Our university robotics team enters Mars-analogue competitions, where a remote crew drives, handles tools and samples soil.
We need a six-wheeled rocker-bogie rover with a six-axis arm, a soil drill and two sample boxes, which we will build and maintain ourselves.

1. Quantity: one rover a year. Cost matters, but after function: a middle-priced machine.
2. Mass ready to drive: 75 kg at most. It must fit a van bay 1,000 mm long and 1,300 mm high, and pass our workshop door, 900 mm clear.
3. Driving: 0.9 m/s on the level, 15° slopes on firm ground, and turns on the spot.
4. Terrain: all six wheels stay on the ground while any one of them stands on a 100 mm rock. The hull's underside clears 150 mm.
5. Arm: carry 2 kg at full stretch, with at least 750 mm from shoulder to fingertips. Pick objects up to 80 mm wide off the ground ahead of the wheels, and work switches up to 1,000 mm high.
6. Deep sample: at least 150 cm³ of loose soil from the lowest third of a hole 300 mm deep in level ground.
7. Surface samples: bring one back under a remotely closed lid, and weigh another of up to 2 kg on board.
8. Energy: 1.35 h at a mean draw of 1,100 W, from a 25.6 V nominal supply that suits our chargers. Batteries are changed in the field with arm, drill and suspension in place.
9. Emergency stop within reach from both sides. The rover stops within 0.5 m on level ground, while its computer and its 5 GHz link to our base station stay on.
10. Surroundings: dry, dusty and sandy, outdoors.

The designer's answer:

**What the ground and the tasks ask**

My tally of batteries, motors, arm and structure comes to about 85 kg, not 75. I size everything for 85 kg, or 834 N, and carry the excess as an open fault. Each wheel then bears 139 N. A 15° slope asks 834 × sin 15° = 216 N, which is 3.8 Nm at each 210 mm wheel.

Turning on the spot decides the drive. Steered wheels would add at least four actuators to a rover that is already too heavy, so I look at skidding. With friction of 0.6, the outer wheels scrub sideways 295 and 250 mm from the middle pair. That takes 91 Nm, or 4.4 Nm a wheel at a half track of 360 mm. Hub motors rated 5 Nm, 15 Nm peak, cover both cases without gears, and their 570°/s gives 1.04 m/s. A geared motor would stand inboard of the leg at axle height, 105 mm, where rocks should pass. The price of direct drive is that nothing holds the wheels at rest.

**Six wheels on one rock**

Each side has a rocker beam of 20 x 40 extrusion. Its front wheel is 230 mm ahead of the pivot and its bogie 190 mm behind. With the middle wheel on a 100 mm rock, the bogie tips asin(100/250) = 24° and the rocker dips 5° the other way. The bogie has 32° before a leg meets the beam. With a front wheel on the rock, the rocker tips 13°, of which the hull takes half. The rockers have 11° before the buffers touch and 15° in all.

The two rockers need a differential. Bevel gears on the cross shaft would have to fit the 60 mm aisle between the batteries, so I use a bar behind the hull with two rods. With the drill pulling, I estimate 840 N in each rod, or 232 Nm at the bar's middle. A tapered plate, 48 x 6 mm at its middle, lies under the bar and would take this alone at about 115 MPa. 5052-H32 yields near 190.

About 57 kg rides on the cross shaft. A 3 g bump puts 839 N on each end, and the wheel's middle is 101 mm outboard of the shaft's shoulder. That is 85 Nm on a 15 mm journal, or 258 MPa. Stainless 304 would yield, so the shaft is tempered 42CrMo4, which yields at about 750 MPa. Its shoulder is still a sharp corner where the stress peaks: it needs a radius, and fatigue has to be worked out.

**Hull, batteries and drill**

1,100 W for 1.35 h is 1,485 Wh. Four 12.8 V, 30 Ah blocks, two in series and two in parallel, hold 1,536 Wh. On edge they would be 167 mm high and fill the 190 mm hull. Flat they take 77 mm and leave room for a tray of electronics above. The front pair leaves through a hinged front panel. The rear pair leaves through a hatch under the differential, then sideways over the rear wheel.

The drill could go through the hull's middle, but there it would take the place of batteries and arm. It stands behind the rear wall instead. That limits its push: with the centre of gravity about 45 mm behind the rocker shaft, 834 × 275/675 = 340 N lifts the bogie wheels. A load cell under the feed screw therefore stops the feed at 250 N down and 300 N up. A Tr10 x 2 screw needs about 0.3 Nm for 300 N, and its 45 W motor gives 1.4 Nm at 300 rpm, or 10 mm/s. The auger motor is rated 4 Nm, 12 Nm peak; only soil will tell whether that suffices.

The auger's tip travels 540 mm, from 230 mm above ground to 310 mm below. Its full-width cut lies 7 mm above the point, so 535 mm of travel would cut only 298 mm deep. The printed ring that guides the tube at the drill's foot is 9 mm high; at 14 mm the spout would strike it. The last 100 mm of a 43 mm hole, loosened by a quarter, make 180 cm³. They ride up on the flight and are spun through a fixed hose into a 400 cm³ cup.

**An arm of nylon shells**

Shoulder to elbow is 237 mm, elbow to wrist 297, and wrist to fingertips 338: 872 mm in all. Two kilograms at the grip, 842 mm out, ask 16.5 Nm of the shoulder. With the arm's own weight I estimate the following.

- Axis 1: 10 to 11 Nm on a 15° slope, plus acceleration, of 45 rated.
- Axis 2: 38 to 42 of 45, depending on what shells and gripper weigh in the end.
- Axis 3: 24 of 45.
- Axis 4: 9 of 45.
- Axis 5: 8.8 of 11.
- Axis 6: under 2 of 11.

These are bought strain wave actuators with brakes, which hold 91 and 16 Nm. Their polymer output bearings also take the tilting load and must be proved on a bench.

Milled aluminium links would be stiffer. For one rover I print each link in PA12 powder, because one piece then holds the actuator seats and the cable's way. The seats that are screwed along their axis have four dowels. At the 80 Nm peak, a 5 mm dowel at 31 mm radius bears 645 N on 7.5 mm of nylon, or 17 MPa, if all four share the load. Their holes have 0.1 mm of room, so that a bought actuator can be exchanged, but one dowel may then touch first. Alone it would press with 69 MPa, and PA12 has a tensile strength of about 48. The true share, with the screws' friction, must be worked out before I print.

The gripper's servo gives 1 Nm on a pinion of 13.5 mm pitch radius, so 37 N at each jaw. With friction of 0.6 the pads hold 44 N, against 20 N of payload.

**Making one rover**

The hull's plates, walls and tray are laser-cut from 5052, and the plates and levers of rockers and bogies from stainless 304; they are folded where they need flanges. Beams, legs and posts are sawn from T-slot extrusion and drilled, with sleeves, washers or spacers over the slots at most of the bolts. Bearing housings are milled, and shaft and pins turned. Clips, most brackets and the suspension's spacers are printed in PETG, the clips on their side so that layers run round the corner. None of these needs a mould of its own.

Nor do the tyres. Pressed in natural rubber, six of them would have to pay for a mould. The workshop I have can't print elastomers, so a print service makes them from TPU powder. That is harder than rubber: how far the spokes give and how well the lugs grip is to be tested.

Motors, actuators, batteries, converters, controllers, cameras, radio and linear bearings are bought.

Wheel leads leave by glands and enter the hollow axles. The arm's supply runs through its hollow joints; only the cables of gripper and wrist camera hang outside, in a loop. The drill unplugs at one connector. The arm has one at its base, but those two outer cables must be unplugged at the control board and the USB hub.

Assembly starts with floor, walls and front batteries, then cross shaft and tray. The deck follows with the finished arm on it, then end panels, boxes and drill. Rockers, differential and mast come next, and the rear batteries last, so they can be changed without undoing the rest.

**Check against the brief**

1. One a year: met by the processes. Cost: not costed. All parts, the printed tyres among them, must be priced before I order.
2. Mass: missed, about 85 kg against 75, to be weighed. Floor, walls and deck of 3 mm instead of 5 would save nearly 4 kg, if they stay stiff enough and their tapped holes still hold, but the wheel brakes of point 9 will add about as much again. So I ask the team: may the drill, about 8 kg, come off when no hole is due, and may the 85 − 8 − 75 = 2 kg still over the limit stay? Height 1,177 mm, length about 900 mm and width 826 mm over the clear box's screws: met.
3. Speed: met, 1.04 m/s. Slope: met on firm ground, 3.8 of 5 Nm, which leaves 70 N for rolling resistance, or 8% of the weight; loose sand would need the motors' overload. Turning: 4.4 of 5 Nm, to be tested on grippy ground.
4. Rock: met, with the bogie at 29° of 32°. Clearance: missed. The hull itself has 166 mm under the rail screws, but the wheel leads hang lower, under the hull's edges, and can snag. Each must be tied along its leg and beam, its slack above the hull's floor. How much slack the swing of rocker and bogie asks, and where it fits beside the hull, has still to be worked out.
5. Payload: not shown. Axis 2 may have only 3 Nm in hand, 7% on estimated masses, so shells and gripper must be weighed, and lightened if they ask more than 45 Nm; the joints' output bearings are to be tested. Reach: met, 872 mm. Opening: met, 90 mm. Ground and switches: met; the hand can point straight down to the ground 430 mm ahead of the shoulder, and level at 1,000 mm. The arm is soft, though: I expect some 6 mm of sag in the links, over 40 mm of sideways bend if the waist pushes with its rated 45 Nm, and up to 12 mm of shift when a load reverses across the dowels' play. The controller therefore steers the hand by the wrist camera, not by the joints' angles alone.
6. Depth: met. The full-width cut starts 237 mm above level ground and reaches 540 − 237 = 303 mm below it. Volume: to be tested.
7. Lid and weighing: met, with a servo-driven lid and a 5 kg load cell under 2 kg and a pan of 0.13 kg.
8. Supply: met, 2 × 12.8 = 25.6 V. Energy: only 3% left at nominal capacity, so not shown with new cells and missed with aged ones. Each block must give 29 Ah at 21.5 A; one that doesn't must be replaced, if need be by a type that holds more in a case of the same size, since the straps and the hull's width fit no larger one. Battery change: met, with the drill unplugged.
9. Stop: met by calculation. Two buttons, one on each half of the deck, cut the drives, and relays short the motors, which drag with about 400 N for each m/s: 85 × 1.04/400 = 0.22 m. Computer and radio stay on. Holding on a slope: missed. At 15° the rover still creeps at 216/400 = 0.5 m/s, and nobody can chock a moving rover, so every wheel needs a spring-applied brake that closes at a stop: six of 6 Nm hold 6 × 6/0.105 = 343 N. They add weight, and where they fit at the hubs has still to be worked out.
10. Dust: to be tested. The fan has a filter, but the arm's joints have plain gaps. Heat: not shown; the fan's flow must be checked against the hull's losses in full sun.

The model below has no wheel brakes, no tied wheel leads, no radius at the cross shaft's shoulders and no thinner plates yet. I hold back its release until these are settled and the team has answered.

design.py (build123d, millimetres) builds the pieces and their assembly, and ends with product, the parts list, where each made piece names the folder of its shop programs. Its other words: bodies: what moves as one, the first standing still; joins: how the copies of a body hold; joints: a tree, each at 0 in the pose drawn; stops: copies that meet at the end of a range; loops: pins that close a linkage; couples: gears, screws, belts and cables; rolls: how it runs on the floor; cables: drawn only; order: each copy with the way it comes from, and how far; show: about six seconds of the product at work; along: threaded on before the wire is fixed; bends: pressed aside as the other moves; digs: goes into the ground; yearly: how many are made in a year; spec: the ratings, loads, sizes and flows of such a product; drives: what moves each axis; tools: tool points with their payload; unit: two parts of one bought reducer or screw; tolerances: datums, sizes and fits that matter, by piece. Part 1 of 6:

FILE: design.py
"""A six-wheeled rocker-bogie rover with a six-axis arm, a soil drill and two sample boxes. The front looks toward -y, +x is its left."""

import functools
import math
from bisect import bisect
from collections import namedtuple
from itertools import accumulate

from build123d import *


PLATE, FRONT_T, REAR_T, SHEET_T = 5, 2, 3, 2
SIDE_X, END_Y, CLEARANCE, DECK_Z = 216, 250, 180, 380
FLOOR_Z, WALL_TOP = CLEARANCE + PLATE, DECK_Z - PLATE
DECK_X, TONGUE_X, TONGUE_Y = 250, 150, 330
WALL_BEND, SHEET_BEND, SEAM_X = 7, 2, 195
RAIL_Y, RAIL_LENGTH, DECK_SEAM_Y = (-210, -70, 70), 460, (-220, -110, 40, 215)
HINGE_X, HINGE_PITCH, HINGE_REACH, HINGE_T = 113, 18, 10, 2
FRONT_CLIP_X, REAR_CLIP_X, CLIP_RISE, CLIP_REACH, CLIP_T = 118, 80, 10, 15, 4
EAR_X, EAR_Z, EAR_SCREW_Y = 235, 348, 195
VENT_Z, VENT, FAN, FAN_PITCH = 294, 106, 80, 71.5
OUTLET_Z, OUTLET, OUTLET_D, OUTLET_PITCH = 313, 84, 58, 50
SIGN_X, SIGN_Z, SIGN_W, SIGN_H, SIGN_PITCH = 154, 279, 194, 160, 100
HATCH_Z, HATCH_GAP, HATCH_BLOCK, HATCH_SCREW_Z = 270, 0.5, (20, 35, 45), 9
GLANDS = {"front wheel": (-222, 227), "middle wheel": (-16, 208), "rear wheel": (16, 208), "upper front": (-196, 330), "upper rear": (-148, 330)}
WALL_SCREWS, WALL_HOLE = ((-184, 267), (-125, 267), (-184, 209), (88, 209), (153, 209)), (-223, 283)  # mounting points for payloads
HATCH_BLOCK_X, HATCH_BLOCK_SCREW = SIDE_X - PLATE - HATCH_BLOCK[0] / 2, (212, 267)
GLAND_H, SPLIT_GLAND_H, GROMMETS, GROMMET_D, GROMMET_LEAD = 14, 20, ((-105, 75), (105, 75)), 44, 5
DRILL_SOCKET, SOCKET_D, SOCKET_PITCH, SOCKET_T, SOCKET_BACK, PLUG_L = (-75, 322), 24, 26, 2.5, 14, 42
ISOLATOR, CHARGE_PORT = (165, 305), (95, 305)

# ---- Inside the hull
BATTERY, BATTERY_GAP, AISLE, POLE_X, POLE_Z = (181, 167, 77), 9, 30, 50, 25  # the cases are sold to 2 mm either way
BATTERY_X, FLANGE_X = (BATTERY[0] + BATTERY_GAP) / 2, BATTERY[0] + BATTERY_GAP / 2 + 0.1
BATTERY_Y, STRAP_W, STRAP_SCREW_Y, STRAP_EDGE = AISLE + BATTERY[1] / 2, 30, (-100, 111.5), 8.5
FOAM_T, FOAM_FITTED, CUSHION = 5, 3.5, (13, 120, 40)
STRAP_IN = BATTERY[1] / 2 + FOAM_FITTED
TRAY_Z, TRAY_Y, TRAY_LIP, TRAY_SCREW_Y, TRAY_SCREW_Z = 271, 200, 25, (-170, -58, 38, 150), 286
TRAY_TOP = TRAY_Z + SHEET_T
COMPUTER_AT, CONTACTOR_AT, MAIN_FUSES_AT, DRIVE_FUSES_AT = (0, 122), (-80, -75), (0, -80), (0, -155)
BOARD_AT, DRILL_DRIVER_AT, CONTROLLER_X, CONTROLLER_Y, RELAY_X = (85, -120), (-85, -155), 172, (-155, -85, 90), 103
BOARD, BOARD_PITCH, BOARD_LIFT = (70, 110, 1.6), (60, 100), 10
PLUGS = {"light": (-27, 33), "fan": (-27, 16), "drill": (-27, -3), "stop": (-27, -18), "supply": (-27, -34), "usb": (0, 48),
         "lower switch": (27, 35), "upper switch": (27, 19), "load cell": (27, 1), "gripper": (27, -17), "lid": (27, -33)}

# ---- Suspension
TRACK_X, PIVOT_Z, BEAM_LENGTH, BOGIE_Y, FRONT_Y = 280, 248, 500, 190, -230
TYRE_R, LINK_T, PROFILE = 105, 3, 20
DROP = PIVOT_Z - TYRE_R
FRONT_LEG, BOGIE_LEG, LEG_ANGLE, LEG_ROOT = 160, 178, 52, (29, -68)
LEG_RUN = (DROP + LEG_ROOT[1]) / math.cos(math.radians(LEG_ANGLE))
CORNER_BOLTS = ((-196, 0), (-182, 0), (FRONT_Y, -55), (FRONT_Y, -69))
HOUSING_T, HOUSING_D, HOUSING_EAR, HOUSING_SCREW = 10, 36, 14, 20
PIVOT_BUSH, JOURNAL, SHAFT_D, BEAM_BORE, HOUSING_SPIGOT = (15, 17, 11, 23), 14.97, 20, 20, 4
FORK = PROFILE / 2 + HOUSING_T + 1.2  # over the flanges of the bushes, with 0.2 of play
BLOCK, BLOCK_SCREWS = (130, 56, 42), (100, 32)
ROD_X, ROD_D, BAR_Y, BAR_Z, BAR_LENGTH = 276, 12, 305, 362, 576
LEVER_FOOT, LEVER_BASE, LEVER_TIP, LEVER_SCREW, LEVER_BEND = 90, 62, 14, 33, 4
EYE_REACH, EYE_SHANK, EYE_BALL = 26, 42, 12
BUFFER_X, BUFFER_D, BUFFER_H, BUFFER_SQUEEZE = 196, 20, 28, 5  # backed by the corners of the walls
BAR_PLATE, BAR_BOLT_X, BAR_BUSH, PIN_HEAD, PIN_SCREW_R = (464, 48, 6), 222, (12, 14, 6), (44, 5), 16.5

# ---- Wheel, measured outward from the outer face of its leg
AXLE_PLATE, AXLE_SCREWS, AXLE_THREAD, AXLE_FLATS, AXLE_SHOULDER = (70, 40, 4), (54, 20), 14, 11, 26
TYRE_IN, TYRE_OUT, TREAD, LUGS, GROOVE_W, LUG_SWEEP, CROWN = 27, 113, 7, 22, 13, 30, 3
HUB_R, HUB_IN, HUB_OUT, RIM_SCREW_R, RIM_SCREWS, DISC_R, DISC_T = 68, 40, 96, 63.5, 6, 93, 7

# ---- Arm. Each link is drawn along X, with Y toward its back and Z toward the rover's right
ARM_Y, PAD, PAD_T, FOOT_PITCH = -58, 160, 20, 96
WAIST_Z, SHOULDER, UPPER_ARM, ELBOW_TO_ROLL, ROLL_TO_WRIST, WRIST_TO_RING = 526, 126, 237, 150, 147, 117
POSE = {"shoulder": -15, "elbow": 128, "wrist": 78}
Actuator = namedtuple("Actuator", "name r ring face ratio rated peak hub floor brake dowel")
LARGE = Actuator("Large", 50, 18, 20, ratio=70, rated=45, peak=80, hub=16, floor=7.5, brake=28, dowel=(5, 16))
SMALL = Actuator("Small", 39, 12, 32, ratio=50, rated=11, peak=20, hub=9, floor=4, brake=20, dowel=(4, 12))
SPIGOT, SPIGOT_STEP, MOTOR_L, BRAKE_L, ROTOR_BORE, DOWEL_SUNK = 28, 8, 20, 14, 14, 8
DOWEL_PLAY, DOWEL_POSITION = 0.1, 0.1  # a dowel's room in its link, and the zone for the axis of its hole under a large case
GUARD_D, GUARD_BORE, GUARD_REACH = ROTOR_BORE - 0.6, 12, 12  # the cable's guard tube, and its end behind the motor
WALL, GAP, PRINT_FIT, SEAM_W, SEAM_DEPTH = 3, 0.5, 0.4, 1.2, 0.8
ARM_SOCKET = (77, 34)  # its flange, behind the axis and above the pad
COVER_Z, COVER_SEAM, COVER_SCREW_R, COVER_SEAT, COVER_BOSS = 44, 58, 40, 4, 9
RIB_R, RIB_REACH, RIB_WALL, RIB_WINDOW, TUNNEL_D = 59, 76, 7, {-1: 36, 1: 46}, 12  # the window at a link's root (-1) and at its tip
FOOT_SLEEVE, FOOT_SLEEVE_HEAD = (5.5, 9.97, 34), (18, 2)
FUSE, FUSE_R, FUSE_TURN = (19, 11, 10), 25.5, -22

# ---- Gripper, along z from the flange
GRIP_W, GRIP_T, GRIP_WALL, GRIP_KNEE, GRIP_L, FINGER_TIP = 178, 64, 9, 72, 132, 212
JAW_GAP, JAW_W, GUIDE_D, GUIDE_Y, GUIDE_Z, RACK_Z, RACK_W = 36, 35, 6, 19, 113, 88, 10
FINGER_BUSH = (GUIDE_D + 0.02, 12, JAW_W)  # LM6LUU
MODULE, GRIP_TEETH, LID_TEETH, BACKLASH = 1.5, 18, 20, 0.3
CUFF_R, CUFF_GAP = SMALL.r + 3, 0.6
RACK_BACK, RACK_PLAY, RACK_GUIDE, RAIL_TIES = 9, 0.2, 40, ((-33, -23), (33.5, 43.5))
SERVO_SCREWS, WRIST_CAMERA_Y, CAMERA_PITCH = ((14, 78), (27, 78)), 66, 45

# ---- On the deck
CAMERA_Y, CAMERA_Z, HUB_AT, STOP_AT, SIDE_STOP_AT = -240, 425, (62, -222), (-114, -198), (220, 103)
CONVERTER_X, CONVERTER_Y, CONVERTER, CONVERTER_FOOT_T = (-78, 100), 188, (174, 120, 88), 4
BOX_AT, BOX, BOX_WALL, BOX_BACK_T, LID_Z, LID_T, LID_STROKE = (271, -164), (246, 164, 84), 4, 6, 77, 3, 120
BOX_SCREWS, LID_AXIS_Y, BACK_SCREWS = ((-101, -55), (-101, 55), (-36, -55), (-36, 55)), -100, (20, 62)
CASE_AT, CASE, ACRYLIC, CORNER_Z, CORNER_H, CORNER_LEG = (287, 0), (246, 136, 150), 4, 44, 76, 24
CASE_SCREWS, CELL_HOLES = ((-112, -45), (-112, 45), (-52, -45), (-52, 45)), (20, 35)
MAST_AT, MAST, MAST_LENGTH, MAST_FOOT_HOLES, ANGLE_T = (-205, 145), 30, 535, (25, 55), 6
ANTENNA_X, ANTENNA_TOP, CLAMP_Z, CLAMP_PITCH, LIGHT_AT, LIGHT_Z = -258, 1155, (812, 852), 64, (-262, 230), 1000

# ---- Drill
DRILL_T, DRILL_Y, POST_X, POST_LENGTH, GUIDE_X, SCREW_X, AUGER_Y = 6, 490, 135, 680, 95, 58, 445
CARRIAGE_Z, STROKE, AUGER_TOP, AUGER_LENGTH = 780, 540, 760, 530
AUGER_D, AUGER_CORE, AUGER_PITCH, CUTTER_D = 32.5, 12, 20, 43
TUBE_D, TUBE_WALL, TUBE_LENGTH, HOLDER, HOLDER_H = 40, 3, 506, 56, 38
SHOE_D, SHOE_BORE, SHOE_NOSE, SHOE_SOCKET = 42, 33, 8, 12
SPOUT_D, SPOUT_BORE, SPOUT_X, SPOUT_Z, SPOUT_SLOPE, SPOUT_TURN = 28, 24, -22, CARRIAGE_Z - 20, 45, 35
CARRIAGE_FRONT, DOCK_GAP, RECEIVER_REACH, RECEIVER_DROP = AUGER_Y - 34, 1.5, 143, 47
HOSE_BORE, HOSE_D, HOSE_RIB, HOSE_PITCH, HOSE_BEND, HOSE_CUFF = 32, 36, (39, 4), 8, 100, 22
STUB_D, STUB_BORE, STUB_BEAD = HOSE_BORE + 0.8, 28, 0.4  # the hose's cuff is stretched over it
CUP_AT, CUP, CUP_WALL, CUP_SCREWS = (-66, 320), (80, 104, 62), 3, ((-32, -44), (32, -44), (-32, 0), (32, 0))
INLET, INLET_SLOPE, INLET_L = (10, -10), 50, 48
THRUST_CELL = (22, 48, 16)  # bore, diameter and height
DRILL_FOOT_T, DRILL_BOLT_Y, STAY_Y, STAY_SCREW_Y, SLIDER_L = 8, (105, 235), 255, (270, 320), 55
DRILL_TOP = CLEARANCE + POST_LENGTH
FEED_COVER, FEED_LEAD, SENSOR_Z = (60, 60, 128), 2, (CARRIAGE_Z + 3, CARRIAGE_Z + 3 - STROKE)

CLEAR = {2: 2.4, 3: 3.4, 4: 4.5, 5: 5.5, 6: 6.6, 8: 8.5}
COARSE, RUN_OUT = {2: 0.4, 3: 0.5, 4: 0.7, 5: 0.8, 6: 1, 8: 1.25, 16: 2}, 4
CLINCH, CLINCH_SHANK = {3: (4.2, 6.3, 1.5), 4: (5.4, 7.9, 2.2), 5: (6.4, 8.7, 3.2)}, 1.9  # self-clinching nuts: hole, diameter and height
EDGE = 0.3  # broken edges of turned pieces
PILOT = 2.3  # for a 2.9 tapping screw
X, Y, Z = Vector(1, 0, 0), Vector(0, 1, 0), Vector(0, 0, 1)
SIDES = (-1, 1)
CUT = Mode.SUBTRACT


# ======== Features

Drilling = namedtuple("Drilling", "at along d depth tap pitch sink ream blind", defaults=(False, None, 0, False, False))


def sin(angle):
    return math.sin(math.radians(angle))


def cos(angle):
    return math.cos(math.radians(angle))


def ring_of(r, count, first=0):
    return [(r * cos(first + 360 * k / count), r * sin(first + 360 * k / count)) for k in range(count)]


def corners(w, h, x=0, y=0):
    return [(x + i * w / 2, y + j * h / 2) for i in SIDES for j in SIDES]


def shifted(points, by):
    return [(x + by[0], y + by[1]) for x, y in points]


def peg(d, start, along, length, mode=Mode.ADD):
    """A round boss or hole from a point along a direction."""
    add(Solid.make_cylinder(d / 2, length, Plane(start, z_dir=along)), mode=mode)


def rounds(d, z0, z1, places=((0, 0),), mode=Mode.ADD):
    """Round bosses or holes along z."""
    with Locations(*[(x, y, (z0 + z1) / 2) for x, y in places]):
        Cylinder(d / 2, z1 - z0, mode=mode)


def pad(x0, x1, y0, y1, z0, z1, r=0, mode=Mode.ADD):
    """A rectangular pad or pocket along z, with corner radius r."""
    with BuildSketch(Plane.XY.offset(z0)) as sketch:
        with Locations(((x0 + x1) / 2, (y0 + y1) / 2)):
            RectangleRounded(x1 - x0, y1 - y0, r) if r else Rectangle(x1 - x0, y1 - y0)
    extrude(sketch.sketch, z1 - z0, mode=mode)


def outline(points, r=0):
    """A polygon sketch with corner radius r."""
    turn = sum(a[0] * b[1] - a[1] * b[0] for a, b in zip(points, [*points[1:], points[0]]))
    with BuildSketch() as sketch:
        Polygon(*(points if turn > 0 else points[::-1]), align=None)
        if r:
            fillet(sketch.vertices(), r)
    return sketch.sketch


def prism(points, plane, start, end, r=0, mode=Mode.ADD):
    """A polygon on a plane, extruded from start to end along its normal."""
    extrude(plane.offset(start) * outline(points, r), end - start, dir=plane.z_dir, mode=mode)


def turned(profile, mode=Mode.ADD):
    """A profile of (radius, z), revolved about z."""
    revolve(Plane.XZ * outline(profile), Axis.Z, mode=mode)


def tube_profile(bore, d, z0, z1, c=EDGE):
    """A tube with all four edges broken."""
    a, b = bore / 2, d / 2
    return [(a + c, z0), (b - c, z0), (b, z0 + c), (b, z1 - c), (b - c, z1), (a + c, z1), (a, z1 - c), (a, z0 + c)]


def drill(holes):
    """Cuts a list of drillings. Threads are drawn at their major diameter; a blind one runs out in its core hole."""
    tools = [Solid.make_cylinder(h.d / 2, h.depth, Plane(h.at, z_dir=h.along)) for h in holes]
    add(tools, mode=CUT)
    for h in holes:
        if h.sink:
            add(Solid.make_cone(h.sink / 2, h.d / 2, (h.sink - h.d) / 2, Plane(h.at, z_dir=h.along)), mode=CUT)
        if h.blind:
            r, depth = (h.d - COARSE[h.d]) / 2, h.depth + RUN_OUT
            peg(2 * r, h.at, h.along, depth, CUT)
            add(Solid.make_cone(r, 0, r * cos(59) / sin(59), Plane(Vector(h.at) + Vector(h.along) * depth, z_dir=h.along)), mode=CUT)


def tapped(d, places, top, depth=None, **more):
    """Threads down into a face at z = top; through a plate that lies on z = 0, if no depth is given."""
    return [Drilling((x, y, top), (0, 0, -1), d, depth or top, True, **more) for x, y in places]


def cleared(d, places, top, **more):
    """Clearance holes for screws of size d through a plate that lies on z = 0."""
    return [Drilling((x, y, top), (0, 0, -1), CLEAR[d], top, **more) for x, y in places]


def clinched(d, places, top):
    """Holes for self-clinching nuts through a sheet that lies on z = 0."""
    return [Drilling((x, y, top), (0, 0, -1), CLINCH[d][0], top, ream=True) for x, y in places]


def tapped_up(d, places, depth, z=0):
    return [Drilling((x, y, z), (0, 0, 1), d, depth, True) for x, y in places]


def plate(sketch, thickness, holes=()):
    with BuildPart() as part:
        extrude(sketch, thickness)
        if holes:
            drill(holes)
    return part.part


def folded(points, thickness, inner):
    """The section of a folded strip, from the corners of its middle line."""
    with BuildSketch() as sketch:
        with BuildLine():
            FilletPolyline(*points, radius=inner + thickness / 2)
            offset(amount=thickness / 2, side=Side.BOTH)
        make_face()
        for end, near in ((points[0], points[1]), (points[-1], points[-2])):
            way = (Vector(end) - Vector(near)).normalized()
            with Locations(Vector(end) + way * thickness):
                Rectangle(2 * thickness, 2 * thickness, mode=CUT)
    return sketch.sketch


def slotted(cells, size=PROFILE):
    """The section of a T-slot extrusion, one cell wide in x and one or two long in y: 20 series, slot 5, core 4.2."""
    k = size / PROFILE
    half = [(2.5, 10.5), (2.5, 8.2), (5.8, 8.2), (5.8, 6.9), (2.6, 3.7)]
    slot = outline([(k * x, k * y) for x, y in half + [(-x, y) for x, y in half[::-1]]])
    centres = [size * (n - (cells - 1) / 2) for n in range(cells)]
    with BuildSketch() as sketch:
        RectangleRounded(size, size * cells, 1.5)
        for y in centres:
            for turn in (90, 270, *([0] if y >= 0 else []), *([180] if y <= 0 else [])):
                add(Pos(0, y) * Rot(0, 0, turn) * slot, mode=CUT)
            with Locations((0, y)):
                Circle(2.1 * k, mode=CUT)
        if cells == 2:
            quarter = [(8.2, 2.7), (6.2, 2.7), (2.6, 6.3)]
            top = quarter + [(-x, y) for x, y in quarter[::-1]]
            add(outline(top + [(-x, -y) for x, y in top]), mode=CUT)
    return sketch.sketch


def across(d, places, size=PROFILE, **more):
    """Holes through an extrusion along x, at (y, z)."""
    return [Drilling((size / 2, y, z), (-1, 0, 0), d, size, **more) for y, z in places]


def core_taps(places, length, depth=14):
    """M5 threads in the cores of an extrusion, at z = 0 and, if a length is given, at its far end."""
    ends = [(0, 1)] + ([(length, -1)] if length else [])
    return [Drilling((0, y, z), (0, 0, way), 5, depth, True) for y in places for z, way in ends]


def gear(teeth):
    """An involute spur gear, 20 degree pressure angle, with a tooth on +x."""
    pitch = MODULE * teeth / 2
    base, tip, root = pitch * cos(20), pitch + MODULE, pitch - 1.25 * MODULE
    involute = lambda r: math.degrees(math.sqrt(max((r / base) ** 2 - 1, 0)) - math.acos(min(base / r, 1)))
    half = lambda r: 90 / teeth - math.degrees(BACKLASH / 4 / pitch) + involute(pitch) - involute(r)
    radii = [base + (tip - base) * k / 4 for k in range(5)]
    with BuildSketch() as tooth:
        with BuildLine():
            for s in SIDES:
                flank = [(r * cos(half(r)), s * r * sin(half(r))) for r in radii]
                Spline(*flank)
                Polyline((0, 0), ((root - 0.5) * cos(half(base)), s * (root - 0.5) * sin(half(base))), flank[0])
            Line(flank[-1], (flank[-1][0], -flank[-1][1]))
        make_face()
    with BuildSketch() as sketch:
        Circle(root)
        add([Rot(0, 0, 360 * k / teeth) * tooth.sketch for k in range(teeth)])
    return sketch.sketch


def rack(first, last, back):
    """The outline of a rack along x with its pitch line on y = 0 and its teeth toward -y: teeth first to last, a gap at x = 0."""
    pitch, lean = math.pi * MODULE, math.tan(math.radians(20)) * MODULE
    half = pitch / 4 - BACKLASH / 4
    points = [(pitch * (k + 0.5) + dx, y) for k in range(first, last + 1)
              for dx, y in ((-half - 1.25 * lean, 1.25 * MODULE), (-half + lean, -MODULE), (half - lean, -MODULE), (half + 1.25 * lean, 1.25 * MODULE))]
    return points + [(points[-1][0], back), (points[0][0], back)]


# ======== Standard parts

CAP_HEADS = {2: (3.8, 1.5), 3: (5.5, 2.5), 4: (7, 3), 5: (8.5, 4), 6: (10, 5), 8: (13, 6)}
BUTTON_HEADS = {3: (5.7, 1.65, 2), 4: (7.6, 2.2, 2.5), 5: (9.5, 2.75, 3)}
HEXAGONS = {3: 5.5, 4: 7, 5: 8, 6: 10, 8: 13, 14: 21}
WASHER, WASHER_M8, WIDE_WASHERS = (4.3, 9, 0.8), (8.4, 16, 1.6), {5: (5.3, 15, 1.2), 6: (6.4, 18, 1.6)}


def hexagon(flats, z0, z1, mode=Mode.ADD):
    prism(ring_of(flats / 2 / cos(30), 6), Plane.XY, z0, z1, mode=mode)


def shank(d, length):
    return [(0, -length), (0.38 * d, -length), (d / 2, 0.12 * d - length), (d / 2, 0)]


def make_cap_screw(d, length):
    head, key = CAP_HEADS[d]
    with BuildPart() as part:
        turned(shank(d, length) + [(head / 2, 0), (head / 2, 0.9 * d), (head / 2 - 0.09 * d, d), (0, d)])
        hexagon(key, 0.45 * d, d, CUT)
    return part.part


def make_button_screw(d, length):
    head, high, key = BUTTON_HEADS[d]
    with BuildPart() as part:
        turned(shank(d, length) + [(head / 2, 0), (head / 2, 0.15 * high), (0.45 * head, 0.4 * high), (0.22 * head, high), (0, high)])
        hexagon(key, 0.4 * high, high, CUT)
    return part.part


def make_countersunk_screw(d, length):
    with BuildPart() as part:
        turned(shank(d, length)[:-1] + [(d / 2, -0.62 * d), (1.12 * d, 0), (0, 0)])
        hexagon(BUTTON_HEADS[d][2], -0.44 * d, 0, CUT)
    return part.part


def make_hex_bolt(d, length):
    with BuildPart() as part:
        turned(shank(d, length) + [(0, 0)])
        hexagon(HEXAGONS[d], 0, {6: 4, 8: 5.3}[d])
    return part.part


def make_set_screw(d, length):
    with BuildPart() as part:
        turned(shank(d, length) + [(0, 0)])
        hexagon(d / 2, -0.5 * d, 0, CUT)
    return part.part


def make_tapping_screw(d, length):
    with BuildPart() as part:
        turned([(0, -length), (0.3, -length), (d / 2, 0.8 * d - length), (d / 2, 0), (2.75, 0), (2.75, 1.4), (1.8, 2.4), (0, 2.4)])
        pad(-1.4, 1.4, -0.35, 0.35, 1.1, 2.4, mode=CUT)
        pad(-0.35, 0.35, -1.4, 1.4, 1.1, 2.4, mode=CUT)
    return part.part


def make_lock_nut(d):
    nut, high = {3: (2.4, 4), 4: (3.2, 5), 5: (4.7, 6.2), 6: (5.2, 7), 8: (6.8, 9.2)}[d]
    with BuildPart() as part:
        hexagon(HEXAGONS[d], 0, nut)
        turned([(0, nut), (0.47 * HEXAGONS[d], nut), (0.4 * HEXAGONS[d], high), (0, high)])
        rounds(d, 0, high, mode=CUT)
    return part.part


def make_thin_nut(d):
    with BuildPart() as part:
        hexagon(HEXAGONS[d], 0, d / 2)
        rounds(d, 0, d / 2, mode=CUT)
    return part.part


def make_clinch_nut(d):
    """Its knurled shank is pressed into the sheet, whose face is z = 0."""
    hole, outside, high = CLINCH[d]
    with BuildPart() as part:
        rounds(outside, 0, high)
        rounds(hole + 0.04, -CLINCH_SHANK, 0)
        rounds(d, -CLINCH_SHANK, high, mode=CUT)
    return part.part


def make_ring(bore, d, width):
    with BuildPart() as part:
        rounds(d, 0, width)
        rounds(bore, 0, width, mode=CUT)
    return part.part


def make_dowel(d, length):
    c = d / 10
    with BuildPart() as part:
        turned([(0, 0), (d / 2 - c, 0), (d / 2, c), (d / 2, length - c), (d / 2 - c, length), (0, length)])
    return part.part


def flanged_bush(bore, d, length, flange):
    """A plain bush whose 1 mm flange lies on z = 0; it is drawn as tight as it sits."""
    bore, r = bore / 2 + 0.02, d / 2 + 0.03
    with BuildPart() as part:
        turned([(bore, -length), (r - EDGE, -length), (r, EDGE - length), (r, 0), (flange / 2, 0), (flange / 2, 1), (bore, 1)])
    return part.part


COLLARS = {20: (32, 14, 6), 10: (20, 10, 5)}  # DIN 705: diameter, width and set screw, by bore


def set_thread(d, r, bore, z):
    """The thread of a set screw, from radius r on +x through to the bore."""
    return [Drilling((r, 0, z), (-1, 0, 0), d, r - math.sqrt(bore ** 2 - d ** 2) / 2 + 0.1, True)]


def collar_thread(bore):
    d, width, screw = COLLARS[bore]
    return set_thread(screw, d / 2, bore, width / 2)


def make_collar(bore):
    d, width, screw = COLLARS[bore]
    with BuildPart() as part:
        turned(tube_profile(bore, d, 0, width, 0.5))
        drill(collar_thread(bore))
    return part.part


def make_slot_nut(d, size):
    """Lies under the lips of a slot along y, whose face is z = 0."""
    k = size / PROFILE
    with BuildPart() as part:
        prism([(k * x, k * z) for x, z in ((-4.8, -1.8), (4.8, -1.8), (4.8, -3.6), (2.7, -5.8), (-2.7, -5.8), (-4.8, -3.6))], Plane.XZ, -6, 6)
        rounds(d, -size, 0, mode=CUT)
    return part.part


def make_cable_gland():
    with BuildPart() as part:
        rounds(16, -8, 0)
        rounds(22, 0, 2)
        hexagon(19, 2, 9)
        turned([(0, 9), (9, 9), (7, GLAND_H), (0, GLAND_H)])
        rounds(8, -8, GLAND_H, mode=CUT)
    return part.part


def make_split_gland():
    """Its square body opens, so that a lead goes in with its plug on."""
    with BuildPart() as part:
        rounds(16, -8, 0)
        rounds(36, 0, 3)
        pad(-13, 13, -13, 13, 3, SPLIT_GLAND_H, 3)
        pad(-10, 10, -10, 10, SPLIT_GLAND_H - 1.5, SPLIT_GLAND_H, 2, CUT)
        rounds(8, -8, SPLIT_GLAND_H, mode=CUT)
    return part.part


def make_grommet():
    """Closed by a membrane, which grips each lead in a slit hole of its own."""
    r, lip = GROMMET_D / 2, GROMMET_D / 20
    with BuildPart() as part:
        turned([(r - 3, -PLATE - 2), (r, -PLATE - 2), (r + lip, -PLATE), (r, -PLATE), (r, 0), (r + 3, 0), (r + 3, 2), (r - 3, 3), (0, 4), (0, 0), (r - 3, 0)])
        rounds(GROMMET_LEAD, 0, 4, GROMMET_HOLES, CUT)
    return part.part


GROMMET_HOLES, SOCKET_SCREWS = [*ring_of(11, 5, 90), (0, 0)], corners(SOCKET_PITCH, SOCKET_PITCH)


def make_panel_socket():
    """Keyed circular connector; its flange lies outside on z = 0."""
    with BuildPart() as part:
        rounds(SOCKET_D, -SOCKET_BACK, 0)
        pad(-17, 17, -17, 17, 0, SOCKET_T, 4)
        rounds(SOCKET_D - 2, 0, 14)
        pad(-1.5, 1.5, 0, SOCKET_D / 2, 0, 14)
        rounds(CLEAR[3], 0, SOCKET_T, SOCKET_SCREWS, CUT)
    return part.part


def make_plug():
    with BuildPart() as part:
        turned([(0, 6), (14, 6), (14, 22), (11.5, 23), (11.5, 34), (8, PLUG_L), (0, PLUG_L)])
        rounds(SOCKET_D - 2, 0, 14, mode=CUT)
        pad(-1.5, 1.5, 0, SOCKET_D / 2, 0, 14, mode=CUT)
    return part.part


# ======== Hull

FOOT_SCREWS = corners(FOOT_PITCH, FOOT_PITCH, 0, ARM_Y)
DECK_BEAM_LENGTH, DECK_BEAM_SCREW = 360, 120
DECK_BEAM_SCREWS = corners(2 * DECK_BEAM_SCREW, FOOT_PITCH, 0, ARM_Y)
RAIL_SCREWS, FOOT_BOLTS = ([(s * SEAM_X, y) for s in SIDES for y in ys] for ys in (RAIL_Y, DRILL_BOLT_Y))
STRAP_SCREWS = [(i * BATTERY_X, j * (BATTERY_Y + y)) for i in SIDES for j in SIDES for y in STRAP_SCREW_Y]
MAST_FEET = [(MAST_AT[0], MAST_AT[1] - MAST / 2 - y) for y in MAST_FOOT_HOLES]
MAST_RELIEF = [Drilling((x, y, WALL_TOP), (0, 0, -1), CLEAR[5], PLATE + 2) for x, y in MAST_FEET]  # room for the tips of the mast's screws
CLIP_FLOOR = [(s * FRONT_CLIP_X, CLIP_REACH - END_Y - FRONT_T) for s in SIDES] + [(s * REAR_CLIP_X, END_Y + REAR_T - CLIP_REACH) for s in SIDES]
HINGE_SCREW_X = [s * HINGE_X + k * HINGE_PITCH / 2 for s in SIDES for k in SIDES]
FLOOR_HOLES = cleared(5, RAIL_SCREWS + FOOT_BOLTS, PLATE) + cleared(4, STRAP_SCREWS, PLATE) + tapped(4, CLIP_FLOOR, PLATE)


def floor_sketch():
    return outline([(-SIDE_X, -END_Y), (SIDE_X, -END_Y), (SIDE_X, END_Y), (-SIDE_X, END_Y)], 2)


def make_floor():
    return plate(floor_sketch(), PLATE, FLOOR_HOLES)


def wall_holes(side):
    into, x = (-side, 0, 0), side * SIDE_X
    return ([Drilling((side * SEAM_X, y, FLOOR_Z), (0, 0, 1), 5, PLATE, True) for y in (*RAIL_Y, *DRILL_BOLT_Y)]
            + [Drilling((side * SEAM_X, y, WALL_TOP), (0, 0, -1), 5, PLATE, True) for y in DECK_SEAM_Y]
            + [Drilling((x, 0, PIVOT_Z), into, SHAFT_D + 0.1, PLATE)]
            + [Drilling((x, y, z), into, 5, PLATE, True) for y, z in corners(*BLOCK_SCREWS, 0, PIVOT_Z)]
            + [Drilling((x, y, z), into, 16, PLATE, True, 1.5) for y, z in GLANDS.values()]
            + [Drilling((x, y, z), into, CLEAR[4], PLATE) for y, z in (*[(y, TRAY_SCREW_Z) for y in TRAY_SCREW_Y], HATCH_BLOCK_SCREW)]
            + [Drilling((x, y, z), into, 4, PLATE, True) for y, z in (*WALL_SCREWS, WALL_HOLE)]
            + (MAST_RELIEF if side < 0 else []))


def make_left_wall():
    x, low, high = SIDE_X - PLATE / 2, FLOOR_Z + PLATE / 2, WALL_TOP - PLATE / 2
    section = folded([(FLANGE_X, low), (x, low), (x, high), (FLANGE_X, high)], PLATE, WALL_BEND)
    with BuildPart() as part:
        extrude(Plane.XZ * section, END_Y, both=True)
        drill(wall_holes(1))
    return part.part


def make_right_wall():
    left = make_left_wall()
    with BuildPart() as part:
        add(mirror(left, Plane.YZ, mode=Mode.PRIVATE))
        drill(MAST_RELIEF)
    return part.part


DECK_SEAM = {s: [(s * SEAM_X, y) for y in DECK_SEAM_Y] for s in SIDES}
CAMERA_FEET = [(s * 13, CAMERA_Y - 3) for s in SIDES]
HUB_FEET, STOP_FEET, SIDE_STOP_FEET = [(0, -12), (0, 12)], [(-24, -24), (24, 24)], [(14, -16), (14, 16)]
CONVERTER_FEET = [(-60, -CONVERTER[1] / 2 - 6), (60, -CONVERTER[1] / 2 - 6), (0, CONVERTER[1] / 2 + 6)]
PIN_SCREWS, STAY_SCREWS = shifted(ring_of(PIN_SCREW_R, 4, 45), (0, BAR_Y)), [(POST_X, y) for y in STAY_SCREW_Y]
DECK_HOLES = (cleared(5, DECK_SEAM[-1], PLATE) + cleared(5, DECK_SEAM[1], PLATE, sink=11.2)
              + cleared(5, DECK_BEAM_SCREWS, PLATE) + [Drilling((0, BAR_Y, PLATE), (0, 0, -1), BAR_BUSH[0], PLATE, ream=True)]
              + [Drilling((x, y, PLATE), (0, 0, -1), round(FOOT_SLEEVE[1]), PLATE, ream=True) for x, y in FOOT_SCREWS]
              + tapped(3, [(x, HINGE_REACH - END_Y - FRONT_T) for x in HINGE_SCREW_X], PLATE)
              + cleared(3, [(s * EAR_X, EAR_SCREW_Y) for s in SIDES], PLATE)
              + cleared(4, shifted(HUB_FEET, HUB_AT) + shifted(STOP_FEET, STOP_AT) + shifted(SIDE_STOP_FEET, SIDE_STOP_AT), PLATE)
              + tapped(4, CAMERA_FEET + shifted(BOX_SCREWS, BOX_AT) + shifted(CASE_SCREWS, CASE_AT), PLATE)
              + tapped(4, [p for x in CONVERTER_X for p in shifted(CONVERTER_FEET, (x, CONVERTER_Y))], PLATE)
              + tapped(5, MAST_FEET + PIN_SCREWS + STAY_SCREWS + shifted(CUP_SCREWS, CUP_AT), PLATE))


def deck_sketch():
    half = [(DECK_X, -END_Y), (DECK_X, END_Y + REAR_T), (TONGUE_X + 20, END_Y + REAR_T), (TONGUE_X, END_Y + 25), (TONGUE_X, TONGUE_Y)]
    with BuildSketch() as sketch:
        add(outline(half + [(-x, y) for x, y in half[::-1]], 8))
        with Locations(*GROMMETS):
            Circle(GROMMET_D / 2, mode=CUT)
    return sketch.sketch


def make_deck():
    return plate(deck_sketch(), PLATE, DECK_HOLES)


# The end panels are drawn as seen from the front: x across, y up from the ground
FAN_SCREWS, SIGN_SCREWS = corners(FAN_PITCH, FAN_PITCH, 0, VENT_Z), corners(SIGN_PITCH, SIGN_PITCH, SIGN_X, SIGN_Z)
FRONT_NUTS = {3: [(x, DECK_Z - HINGE_REACH) for x in HINGE_SCREW_X], 4: [(s * FRONT_CLIP_X, CLEARANCE + CLIP_RISE) for s in SIDES]}
FRONT_HOLES = [hole for d, places in FRONT_NUTS.items() for hole in clinched(d, places, FRONT_T)]


def front_sketch():
    with BuildSketch() as sketch:
        with Locations((0, (CLEARANCE + DECK_Z) / 2)):
            RectangleRounded(2 * (SIDE_X + FRONT_T), DECK_Z - CLEARANCE, 1)
        with Locations((0, VENT_Z)):
            Circle(FAN / 2 - 2, mode=CUT)
        with Locations(*FAN_SCREWS, *SIGN_SCREWS):
            Circle(CLEAR[3] / 2, mode=CUT)
    return sketch.sketch


def make_front_panel():
    return plate(front_sketch(), FRONT_T, FRONT_HOLES)


ISOLATOR_SCREWS, PORT_SCREWS, OUTLET_SCREWS = [(-22, 0), (22, 0)], [(0, -22), (0, 22)], corners(OUTLET_PITCH, OUTLET_PITCH, 0, OUTLET_Z)
REAR_NUTS = {3: shifted(SOCKET_SCREWS, DRILL_SOCKET), 4: shifted(ISOLATOR_SCREWS, ISOLATOR) + shifted(PORT_SCREWS, CHARGE_PORT),
             5: [(s * BUFFER_X, BAR_Z) for s in SIDES]}
HATCH_SCREWS, REAR_SCREWS = ([(s * HATCH_BLOCK_X, HATCH_Z + k * HATCH_SCREW_Z) for s in SIDES] for k in SIDES)
REAR_HOLES = [hole for d, places in REAR_NUTS.items() for hole in clinched(d, places, REAR_T)] + cleared(4, REAR_SCREWS, REAR_T)


def rear_sketch():
    half = [(SIDE_X, HATCH_Z), (SIDE_X, EAR_Z - 18), (DECK_X, EAR_Z - 18), (DECK_X, WALL_TOP)]
    with BuildSketch() as sketch:
        add(outline(half + [(-x, y) for x, y in half[::-1]], 2))
        with Locations(ISOLATOR):
            Circle(15.5, mode=CUT)
        with Locations(DRILL_SOCKET):
            Circle(SOCKET_D / 2 + 0.25, mode=CUT)
        with Locations(CHARGE_PORT):
            RectangleRounded(25, 29, 3, mode=CUT)
        with Locations((0, OUTLET_Z)):
            Circle(OUTLET_D / 2, mode=CUT)
        with Locations(*[(s * EAR_X, EAR_Z) for s in SIDES], *OUTLET_SCREWS):
            Circle(CLEAR[3] / 2, mode=CUT)
    return sketch.sketch


def make_rear_panel():
    return plate(rear_sketch(), REAR_T, REAR_HOLES)


HATCH_NUTS = [(s * REAR_CLIP_X, CLEARANCE + CLIP_RISE) for s in SIDES]
HATCH_HOLES = clinched(4, HATCH_NUTS, REAR_T) + cleared(4, HATCH_SCREWS, REAR_T)


def hatch_sketch():
    return outline([(-SIDE_X, CLEARANCE), (SIDE_X, CLEARANCE), (SIDE_X, HATCH_Z - HATCH_GAP), (-SIDE_X, HATCH_Z - HATCH_GAP)], 2)


def make_battery_hatch():
    """The rear wall below the switches and the differential. It carries nothing, and comes off with two screws and its two clips."""
    return plate(hatch_sketch(), REAR_T, HATCH_HOLES)


HATCH_BLOCK_HOLES = ([Drilling((0, s * HATCH_SCREW_Z, 0), (0, 0, 1), 4, 10, True, blind=True) for s in SIDES]
                     + across(4, [(HATCH_BLOCK_SCREW[1] - HATCH_Z, END_Y - HATCH_BLOCK_SCREW[0])], HATCH_BLOCK[0], tap=True))


def make_hatch_block():
    """Screwed inside a wall's end; the rear panel and the hatch meet on its face z = 0."""
    w, h, length = HATCH_BLOCK
    with BuildPart() as part:
        pad(-w / 2, w / 2, -h / 2, h / 2, 0, length)
        drill(HATCH_BLOCK_HOLES)
    return part.part


RAIL_HOLES = [Drilling((0, -5, RAIL_LENGTH / 2 + s * SEAM_X), (0, 1, 0), CLEAR[5], 10) for s in SIDES]

def rail_sketch():
    half = [(10, 5), (10, -5), (2.5, -5), (2.5, -3.2), (5.8, -3.2), (5.8, -1.9), (3.5, 0.4)]
    return outline(half + [(-x, y) for x, y in half[::-1]], 0.4)


def make_floor_rail():
    return plate(rail_sketch(), RAIL_LENGTH, RAIL_HOLES)


DECK_BEAM_HOLES = across(CLEAR[5], [(0, (DECK_BEAM_LENGTH + s * FOOT_PITCH) / 2) for s in SIDES])


def make_deck_beam():
    """Hangs under the deck on slot nuts; the arm's foot bolts go right through it."""
    return plate(slotted(1), DECK_BEAM_LENGTH, DECK_BEAM_HOLES)


def make_panel_clip():
    """Holds the foot of an end panel; the origin is the panel's lower outer edge, +y is into the hull."""
    with BuildPart() as part:
        prism([(-CLIP_T, -CLIP_T), (CLIP_REACH + 9, -CLIP_T), (CLIP_REACH + 9, 0), (0, 0), (0, 18), (-CLIP_T, 18)], Plane.YZ, -21, 21)
        peg(CLEAR[4], (0, 0, CLIP_RISE), -Y, CLIP_T, CUT)
        peg(CLEAR[4], (0, CLIP_REACH, 0), -Z, CLIP_T, CUT)
    return part.part


def make_ear_bracket():
    """Ties an ear of the rear panel to the deck; the origin is the corner between them."""
    drop, reach = WALL_TOP - EAR_Z, END_Y - EAR_SCREW_Y
    with BuildPart() as part:
        prism([(0, 0), (0, -drop - 15), (-12, -drop - 15), (-12, -20), (-20, -12), (-reach - 18, -12), (-reach - 18, 0)], Plane.YZ, -14, 14)
        peg(PILOT, (0, 0, -drop), -Y, 12, CUT)
        peg(PILOT, (0, -reach, 0), -Z, 12, CUT)
    return part.part


def make_hinge():
    """Butt hinge over the upper front edge of the hull, which is its origin."""
    with BuildPart() as part:
        pad(-18, 18, -HINGE_T, 18, 0, HINGE_T)
        pad(-18, 18, -HINGE_T, 0, -18, 0)
        for k in range(5):
            peg(8, (-18 + 7.3 * k, -3, 5), X, 6.8)
        peg(4, (-18, -3, 5), X, 36)
        for s in SIDES:
            peg(CLEAR[3], (s * HINGE_PITCH / 2, HINGE_REACH, 0), Z, HINGE_T, CUT)
            peg(CLEAR[3], (s * HINGE_PITCH / 2, 0, -HINGE_REACH), -Y, HINGE_T, CUT)
    return part.part


def grille_threads(pitch):
    return tapped_up(3, corners(pitch, pitch), 8)


def make_grille(size, pitch, louvres):
    """Louvred filter grille, with the screw pitch of an 80 or a 60 mm fan."""
    r, w, h = size / 2, size / 2 - 14, size / 2 - 11
    with BuildPart() as part:
        pad(-r, r, -r, r, 0, 10, 5)
        chamfer(part.edges().group_by(Axis.Z)[-1], 2)
        pad(-w, w, -h, h, 0, 10, mode=CUT)
        for k in range(louvres):
            y = 7.6 * (k - (louvres - 1) / 2)
            prism([(y - 3.5, 9.5), (y - 1.5, 9.5), (y + 3.5, 3), (y + 1.5, 3)], Plane.YZ, -w, w)
        rounds(9, 0, 9, corners(pitch, pitch))
        pad(-16, 16, h + 2, r - 1, 8.5, 11, 1, CUT)
        drill(grille_threads(pitch))
    return part.part


def make_fan():
    """Blows in at the front; the air leaves by the rear grille."""
    with BuildPart() as part:
        pad(-FAN / 2, FAN / 2, -FAN / 2, FAN / 2, 0, 25, 4)
        rounds(FAN - 4, 0, 25, mode=CUT)
        rounds(32, 0, 23)
        with PolarLocations(26, 4, 45), Locations((0, 0, 1)):
            Box(28, 3, 2)
        with PolarLocations(25, 7), Locations((0, 0, 13)):
            Box(22, 20, 1.2, rotation=(40, 0, 0))
        rounds(CLEAR[3], 0, 25, corners(FAN_PITCH, FAN_PITCH), CUT)
        rounds(6, 22, 25, corners(FAN_PITCH, FAN_PITCH), CUT)
    return part.part


SIGN, SIGN_SEAT, SIGN_RISE = (178, 130, 1), 9, 7


def make_plate_holder():
    with BuildPart() as part:
        pad(-SIGN_W / 2, SIGN_W / 2, -SIGN_H / 2, SIGN_H / 2, 0, SIGN_SEAT + 3, 10)
        chamfer(part.edges().group_by(Axis.Z)[-1], 1.5)
        pad(-SIGN[0] / 2 - 0.5, SIGN[0] / 2 + 0.5, SIGN_RISE - SIGN[1] / 2 - 0.5, SIGN_RISE + SIGN[1] / 2 + 0.5, SIGN_SEAT, SIGN_SEAT + 3, 7.5, CUT)
        pad(-38, 38, -38, 38, 0, SIGN_SEAT, 8, CUT)
        rounds(PILOT, 0, SIGN_SEAT, corners(SIGN_PITCH, SIGN_PITCH), CUT)
    return part.part


def sign_sketch():
    return outline([(-SIGN[0] / 2, -SIGN[1] / 2), (SIGN[0] / 2, -SIGN[1] / 2), (SIGN[0] / 2, SIGN[1] / 2), (-SIGN[0] / 2, SIGN[1] / 2)], 7)


def make_name_plate():
    return plate(sign_sketch(), SIGN[2])


def make_isolator():
    """Battery isolator: flange outside on z = 0, studs inside."""
    with BuildPart() as part:
        pad(-29, 29, -17, 17, 0, 4, 12)
        rounds(30, -32, 0)
        rounds(22, 4, 16)
        rounds(6, -42, -32, [(-8, 0), (8, 0)])
        rounds(CLEAR[4], 0, 4, ISOLATOR_SCREWS, CUT)
    return part.part


def make_isolator_key():
    with BuildPart() as part:
        rounds(16, 16, 24)
        pad(-22, 22, -4, 4, 24, 40, 3)
    return part.part


def make_service_port():
    with BuildPart() as part:
        pad(-16, 16, -28, 28, 0, 4, 4)
        pad(-12, 12, -14, 14, -22, 12, 3)
        pad(-8, 8, 3.5, 11.5, 2, 12, 2, CUT)
        pad(-6, 6, -11, 0, 2, 12, mode=CUT)
        rounds(CLEAR[4], 0, 4, PORT_SCREWS, CUT)
    return part.part


# ======== Supply and control

def make_battery():
    """Lying flat, with its poles toward +y; plus is the one at +x."""
    w, l, h = BATTERY
    with BuildPart() as part:
        pad(-w / 2, w / 2, -l / 2, l / 2, 0, h)
        fillet(part.edges(), 3)
        for s in SIDES:
            pad(s * POLE_X - 7, s * POLE_X + 7, l / 2, l / 2 + 14, POLE_Z - 8, POLE_Z)
    return part.part


STRAP_NUTS, STRAP_TOP = [(0, y) for y in STRAP_SCREW_Y], BATTERY[2] + FOAM_FITTED
STRAP_HOLES, STRAP_ENDS = clinched(4, STRAP_NUTS, SHEET_T), [y + s * STRAP_EDGE for s, y in zip(SIDES, STRAP_SCREW_Y)]


def make_battery_strap():
    """Screwed from under the floor. The poles face the ends of the hull: once its two leads are off, a battery slides out with its strap
    through the front hatch, or through the battery hatch and then sideways, past the drill and over the rear wheel."""
    y, low, high = STRAP_IN + SHEET_T / 2, SHEET_T / 2, STRAP_TOP + SHEET_T / 2
    with BuildPart() as part:
        extrude(Plane.YZ * folded([(STRAP_ENDS[0], low), (-y, low), (-y, high), (y, high), (y, low), (STRAP_ENDS[1], low)], SHEET_T, SHEET_BEND), STRAP_W / 2, both=True)
        drill(STRAP_HOLES)
    return part.part


def make_battery_pad():
    """Lines the strap's top and legs. Drawn at its free thickness; a battery of the nominal size squeezes it by 30%."""
    half = [(STRAP_IN - FOAM_T, STRAP_TOP - FOAM_T), (STRAP_IN - FOAM_T, 15), (STRAP_IN, 15), (STRAP_IN, STRAP_TOP)]
    with BuildPart() as part:
        prism(half + [(-y, z) for y, z in half[::-1]], Plane.YZ, -STRAP_W / 2, STRAP_W / 2, SHEET_BEND)
    return part.part


def make_battery_cushion():
    """Stuck to the floor between two batteries, and drawn at its free thickness. It takes up their tolerance and presses both against the walls' flanges."""
    thick, l, h = CUSHION
    with BuildPart() as part:
        pad(-thick / 2, thick / 2, -l / 2, l / 2, 0, h)
    return part.part


FEET = {"Computer": corners(220, 110), "Contactor": [(-22, 0), (22, 0)], "Main fuses": [(-24, 0), (24, 0)], "Drive fuses": [(0, -32), (0, 32)],
        "Drill driver": [(-18, -24), (18, 24)], "Wheel controller": [(-20, -27), (20, 27)], "Brake relays": [(0, -34), (0, 34)], "Board": corners(*BOARD_PITCH)}
TRAY_UNITS = [("Computer", COMPUTER_AT), ("Contactor", CONTACTOR_AT), ("Main fuses", MAIN_FUSES_AT), ("Drive fuses", DRIVE_FUSES_AT),
              ("Drill driver", DRILL_DRIVER_AT), *[("Wheel controller", (s * CONTROLLER_X, y)) for s in SIDES for y in CONTROLLER_Y],
              *[("Brake relays", (s * RELAY_X, 0)) for s in SIDES]]
TRAY_X, TRAY_WINDOWS = SIDE_X - PLATE, ((0, 124), (-166, 44), (166, 44))
TRAY_HOLES = [Drilling((s * TRAY_X, y, TRAY_SCREW_Z - TRAY_Z), (-s, 0, 0), CLINCH[4][0], SHEET_T, ream=True) for s in SIDES for y in TRAY_SCREW_Y]


def tray_openings():
    with BuildSketch() as sketch:
        with Locations(*[p for name, place in TRAY_UNITS + [("Board", BOARD_AT)] for p in shifted(FEET[name], place)]):
            Circle(CLEAR[3] / 2)
        for x, w in TRAY_WINDOWS:
            with Locations((x, 0)):
                RectangleRounded(w, 2 * AISLE, 6)
    return sketch.sketch


def make_tray():
    x, low = TRAY_X - SHEET_T / 2, SHEET_T / 2
    with BuildPart() as part:
        extrude(Plane.XZ * folded([(-x, TRAY_LIP), (-x, low), (x, low), (x, TRAY_LIP)], SHEET_T, SHEET_BEND), TRAY_Y, both=True)
        extrude(tray_openings(), SHEET_T, mode=CUT)
        drill(TRAY_HOLES)
    return part.part


def make_computer():
    with BuildPart() as part:
        pad(-135, 135, -78, 78, 0, 50, 8)
        chamfer(part.edges().group_by(Axis.Z)[-1], 2)
        with Locations((0, 0, 50)), GridLocations(12, 0, 16, 1):
            Box(5, 110, 4, mode=CUT)
        with Locations((0, -78, 38)), GridLocations(24, 0, 9, 1):
            Box(14, 4, 8, mode=CUT)
        drill(tapped_up(3, FEET["Computer"], 8))
    return part.part


def make_contactor():
    with BuildPart() as part:
        pad(-30, 30, -14, 14, 0, 9, 10)
        rounds(38, 0, 48)
        rounds(7, 48, 58, [(0, -10), (0, 10)])
        pad(-24, -16, -6, 6, 24, 36)
        drill(tapped_up(3, FEET["Contactor"], 8))
    return part.part


def make_main_fuses():
    """Two string fuses, the negative bus bar and the logic fuses."""
    with BuildPart() as part:
        pad(-32, 32, -26, 26, 0, 22, 4)
        for x in (-21, -7, 7, 21):
            pad(x - 4, x + 4, -16, 16, 22, 30, 1)
        drill(tapped_up(3, FEET["Main fuses"], 8))
    return part.part


def make_drive_fuses():
    with BuildPart() as part:
        pad(-36, 36, -42, 42, 0, 24, 5)
        with Locations((0, 0, 28)), GridLocations(30, 15, 2, 4):
            Box(19, 5, 8)
        drill(tapped_up(3, FEET["Drive fuses"], 8))
    return part.part


def make_driver(name):
    """A motor driver on its heat spreader, with capacitors, a power terminal toward -x and a motor plug toward +y."""
    with BuildPart() as part:
        pad(-26, 26, -33, 33, 0, 9, 3)
        pad(-25, 25, -32, 32, 9, 11, 3)
        pad(-25, -13, -22, 14, 11, 25)
        pad(-10, 20, 20, 32, 11, 23)
        rounds(9, 11, 22, [(0, y) for y in (-22, -11, 0, 11)])
        pad(10, 22, -18, -6, 11, 13)
        drill(tapped_up(3, FEET[name], 8))
    return part.part


RELAY_PITCH, RELAY_STRIP = 22, 25


def make_brake_relays():
    """Three changeover relays between two terminal strips. Unless its coil is fed, each parts a motor from its controller and shorts the windings."""
    with BuildPart() as part:
        pad(-32, 32, -39, 39, 0, 9, 3)
        with Locations((0, 0, 22)), GridLocations(0, RELAY_PITCH, 1, 3):
            Box(30, 19, 26)
        for s in SIDES:
            pad(s * RELAY_STRIP - 5, s * RELAY_STRIP + 5, -37, 37, 9, 22)
        drill(tapped_up(3, FEET["Brake relays"], 8))
    return part.part


def make_control_board():
    with BuildPart() as part:
        pad(-BOARD[0] / 2, BOARD[0] / 2, -BOARD[1] / 2, BOARD[1] / 2, 0, BOARD[2])
        rounds(3.2, 0, BOARD[2], FEET["Board"], CUT)
    return part.part


def make_board_spacer():
    with BuildPart() as part:
        hexagon(5.5, 0, BOARD_LIFT)
        rounds(3, 0, BOARD_LIFT, mode=CUT)
    return part.part


# ======== Rockers, bogies and differential

HALF = PROFILE / 2
ROD_Z = BAR_Z - HALF - WASHER_M8[2] - EYE_BALL / 2
BEAM_HOLES = (across(CLEAR[4], [(0, BEAM_LENGTH / 2 + y) for y, z in CORNER_BOLTS[:2]])
              + across(BEAM_BORE, [(0, BEAM_LENGTH / 2 + y) for y in (0, BOGIE_Y)], ream=True)
              + across(CLEAR[4], [(0, BEAM_LENGTH / 2 + y + s * HOUSING_SCREW) for y in (0, BOGIE_Y) for s in SIDES])
              + [Drilling((0, -PROFILE, BEAM_LENGTH / 2 + y), (0, 1, 0), CLEAR[d], 2 * PROFILE)
                 for y, d in ((-LEVER_SCREW, 4), (LEVER_SCREW, 4), (FRONT_Y - HALF, 5), (FRONT_Y + HALF, 5))])


def axle_holes(z):
    return across(25, [(0, z)]) + across(CLEAR[4], corners(*AXLE_SCREWS[::-1], 0, z))


FRONT_LEG_HOLES = axle_holes(DROP - PROFILE) + across(CLEAR[4], [(0, -z - PROFILE) for y, z in CORNER_BOLTS[2:]]) + core_taps((-HALF, HALF), 0)
BOGIE_LEG_HOLES = axle_holes(PROFILE + LEG_RUN) + across(CLEAR[4], corners(PROFILE, PROFILE, 0, PROFILE))


def make_rocker_beam():
    return plate(slotted(2), BEAM_LENGTH, BEAM_HOLES)


def make_front_leg():
    return plate(slotted(2), FRONT_LEG, FRONT_LEG_HOLES)


def make_bogie_leg():
    return plate(slotted(2), BOGIE_LEG, BOGIE_LEG_HOLES)


def corner_sketch():
    """x is the rover's y, y is up from the middle of the beam."""
    front, back = FRONT_Y - PROFILE + 1, FRONT_Y + PROFILE - 1
    with BuildSketch() as sketch:
        add(outline([(front, 19), (front, -82), (back, -82), (back, -19), (-172, -19), (-172, 19)], 7))
        with Locations(*CORNER_BOLTS):
            Circle(CLEAR[4] / 2, mode=CUT)
    return sketch.sketch


def make_corner_plate():
    return plate(corner_sketch(), LINK_T)


def on_leg(end, along, up=0):
    """A point of the front (-1) or rear (1) bogie leg, from the middle of its four bolts, as (y, z) from the bogie pivot."""
    return end * (LEG_ROOT[0] + along * sin(LEG_ANGLE) + up * cos(LEG_ANGLE)), LEG_ROOT[1] - along * cos(LEG_ANGLE) + up * sin(LEG_ANGLE)


BOGIE_BOLTS = [on_leg(end, *p) for end in SIDES for p in corners(PROFILE, PROFILE)]


def bogie_sketch():
    neck, reach = 18, 21
    crotch = on_leg(1, (PROFILE * cos(LEG_ANGLE) - LEG_ROOT[0]) / sin(LEG_ANGLE), -PROFILE)
    half = [on_leg(1, reach, -PROFILE), on_leg(1, reach, PROFILE), on_leg(1, (neck - LEG_ROOT[0] - PROFILE * cos(LEG_ANGLE)) / sin(LEG_ANGLE), PROFILE), (neck, neck)]
    with BuildSketch() as sketch:
        Polygon((0, crotch[1]), *half, *[(-x, y) for x, y in half[::-1]], align=None)
        fillet(sketch.vertices().group_by(Axis.Y)[-1], neck - 1)
        fillet([v for v in sketch.vertices() if v.Y < -5], 6)
        with Locations(*BOGIE_BOLTS):
            Circle(CLEAR[4] / 2, mode=CUT)
        Circle(CLEAR[8] / 2, mode=CUT)
    return sketch.sketch


def make_bogie_plate():
    return plate(bogie_sketch(), LINK_T)


def make_bogie_spacer():
    return make_ring(CLEAR[4], 12, FORK - HALF)


SPIGOT_D, SCREW_SINK, SEAT_LEAD = BEAM_BORE - 0.03, 4.5, 0.4


def housing_sketch():
    r, ear = HOUSING_D / 2, HOUSING_EAR / 2
    slope = math.degrees(math.acos((r - ear) / HOUSING_SCREW))
    side = [(r * cos(slope), r * sin(slope)), (HOUSING_SCREW + ear * cos(slope), ear * sin(slope))]
    with BuildSketch() as sketch:
        with BuildLine():
            for s in SIDES:
                a, b = [(s * x, s * y) for x, y in side]
                Line(a, b)
                ThreePointArc(b, (s * (HOUSING_SCREW + ear), 0), (b[0], -b[1]))
                Line((b[0], -b[1]), (a[0], -a[1]))
                ThreePointArc(a, (0, s * r), (-a[0], a[1]))
        make_face()
    return sketch.sketch


def make_bearing_housing():
    """Lies with z = 0 on the beam, in whose reamed bore its spigot centres it. One ear is tapped and one counterbored, so two of them screw into each other."""
    r = PIVOT_BUSH[1] / 2
    with BuildPart() as part:
        extrude(housing_sketch(), HOUSING_T)
        rounds(SPIGOT_D, -HOUSING_SPIGOT, 0)
        chamfer(part.edges().group_by(Axis.Z)[0], SEAT_LEAD)
        turned([(0, -HOUSING_SPIGOT), (r, -HOUSING_SPIGOT), (r, HOUSING_T - SEAT_LEAD), (r + SEAT_LEAD, HOUSING_T), (0, HOUSING_T)], CUT)
        drill(tapped(4, [(-HOUSING_SCREW, 0)], HOUSING_T) + cleared(4, [(HOUSING_SCREW, 0)], HOUSING_T))
        rounds(8, HOUSING_T - SCREW_SINK, HOUSING_T, [(HOUSING_SCREW, 0)], CUT)
    return part.part


def make_pivot_bush():
    """The wheels run 80 mm outboard, so a 3 g bump puts 2.5 kN on one bush: 15 MPa, where its lining bears 140."""
    return flanged_bush(*PIVOT_BUSH)


SHAFT_END, SHAFT_SHOULDER, SHAFT_TAP = TRACK_X + FORK, TRACK_X - FORK, 20
SHAFT_PROFILE = [(SHAFT_D / 2, SHAFT_SHOULDER - EDGE), (SHAFT_D / 2 - EDGE, SHAFT_SHOULDER), (JOURNAL / 2, SHAFT_SHOULDER), (JOURNAL / 2, SHAFT_END - 0.5), (JOURNAL / 2 - 0.5, SHAFT_END)]


def make_rocker_shaft():
    with BuildPart() as part:
        turned([(0, -SHAFT_END)] + [(r, -z) for r, z in SHAFT_PROFILE[::-1]] + SHAFT_PROFILE + [(0, SHAFT_END)])
        drill([Drilling((0, 0, s * SHAFT_END), (0, 0, -s), 8, SHAFT_TAP, True, blind=True) for s in SIDES])
    return part.part


# Turned bushes as (bore, diameter, length)
BOGIE_PIN, BAR_SLEEVE = (CLEAR[8], JOURNAL, 2 * FORK), (8.1, 11.97, PROFILE)


def bush(bore, d, length):
    with BuildPart() as part:
        turned(tube_profile(bore, d, 0, length))
    return part.part


def make_bar_sleeve():
    """Takes the preload of a rod end's bolt, which would fold the lips of the bar's slots."""
    return bush(*BAR_SLEEVE)


def make_bogie_pin():
    return bush(*BOGIE_PIN)


CAP_D, CAP_T = 30, 3


def cap_sketch():
    with BuildSketch() as sketch:
        Circle(CAP_D / 2)
        Circle(CLEAR[8] / 2, mode=CUT)
    return sketch.sketch
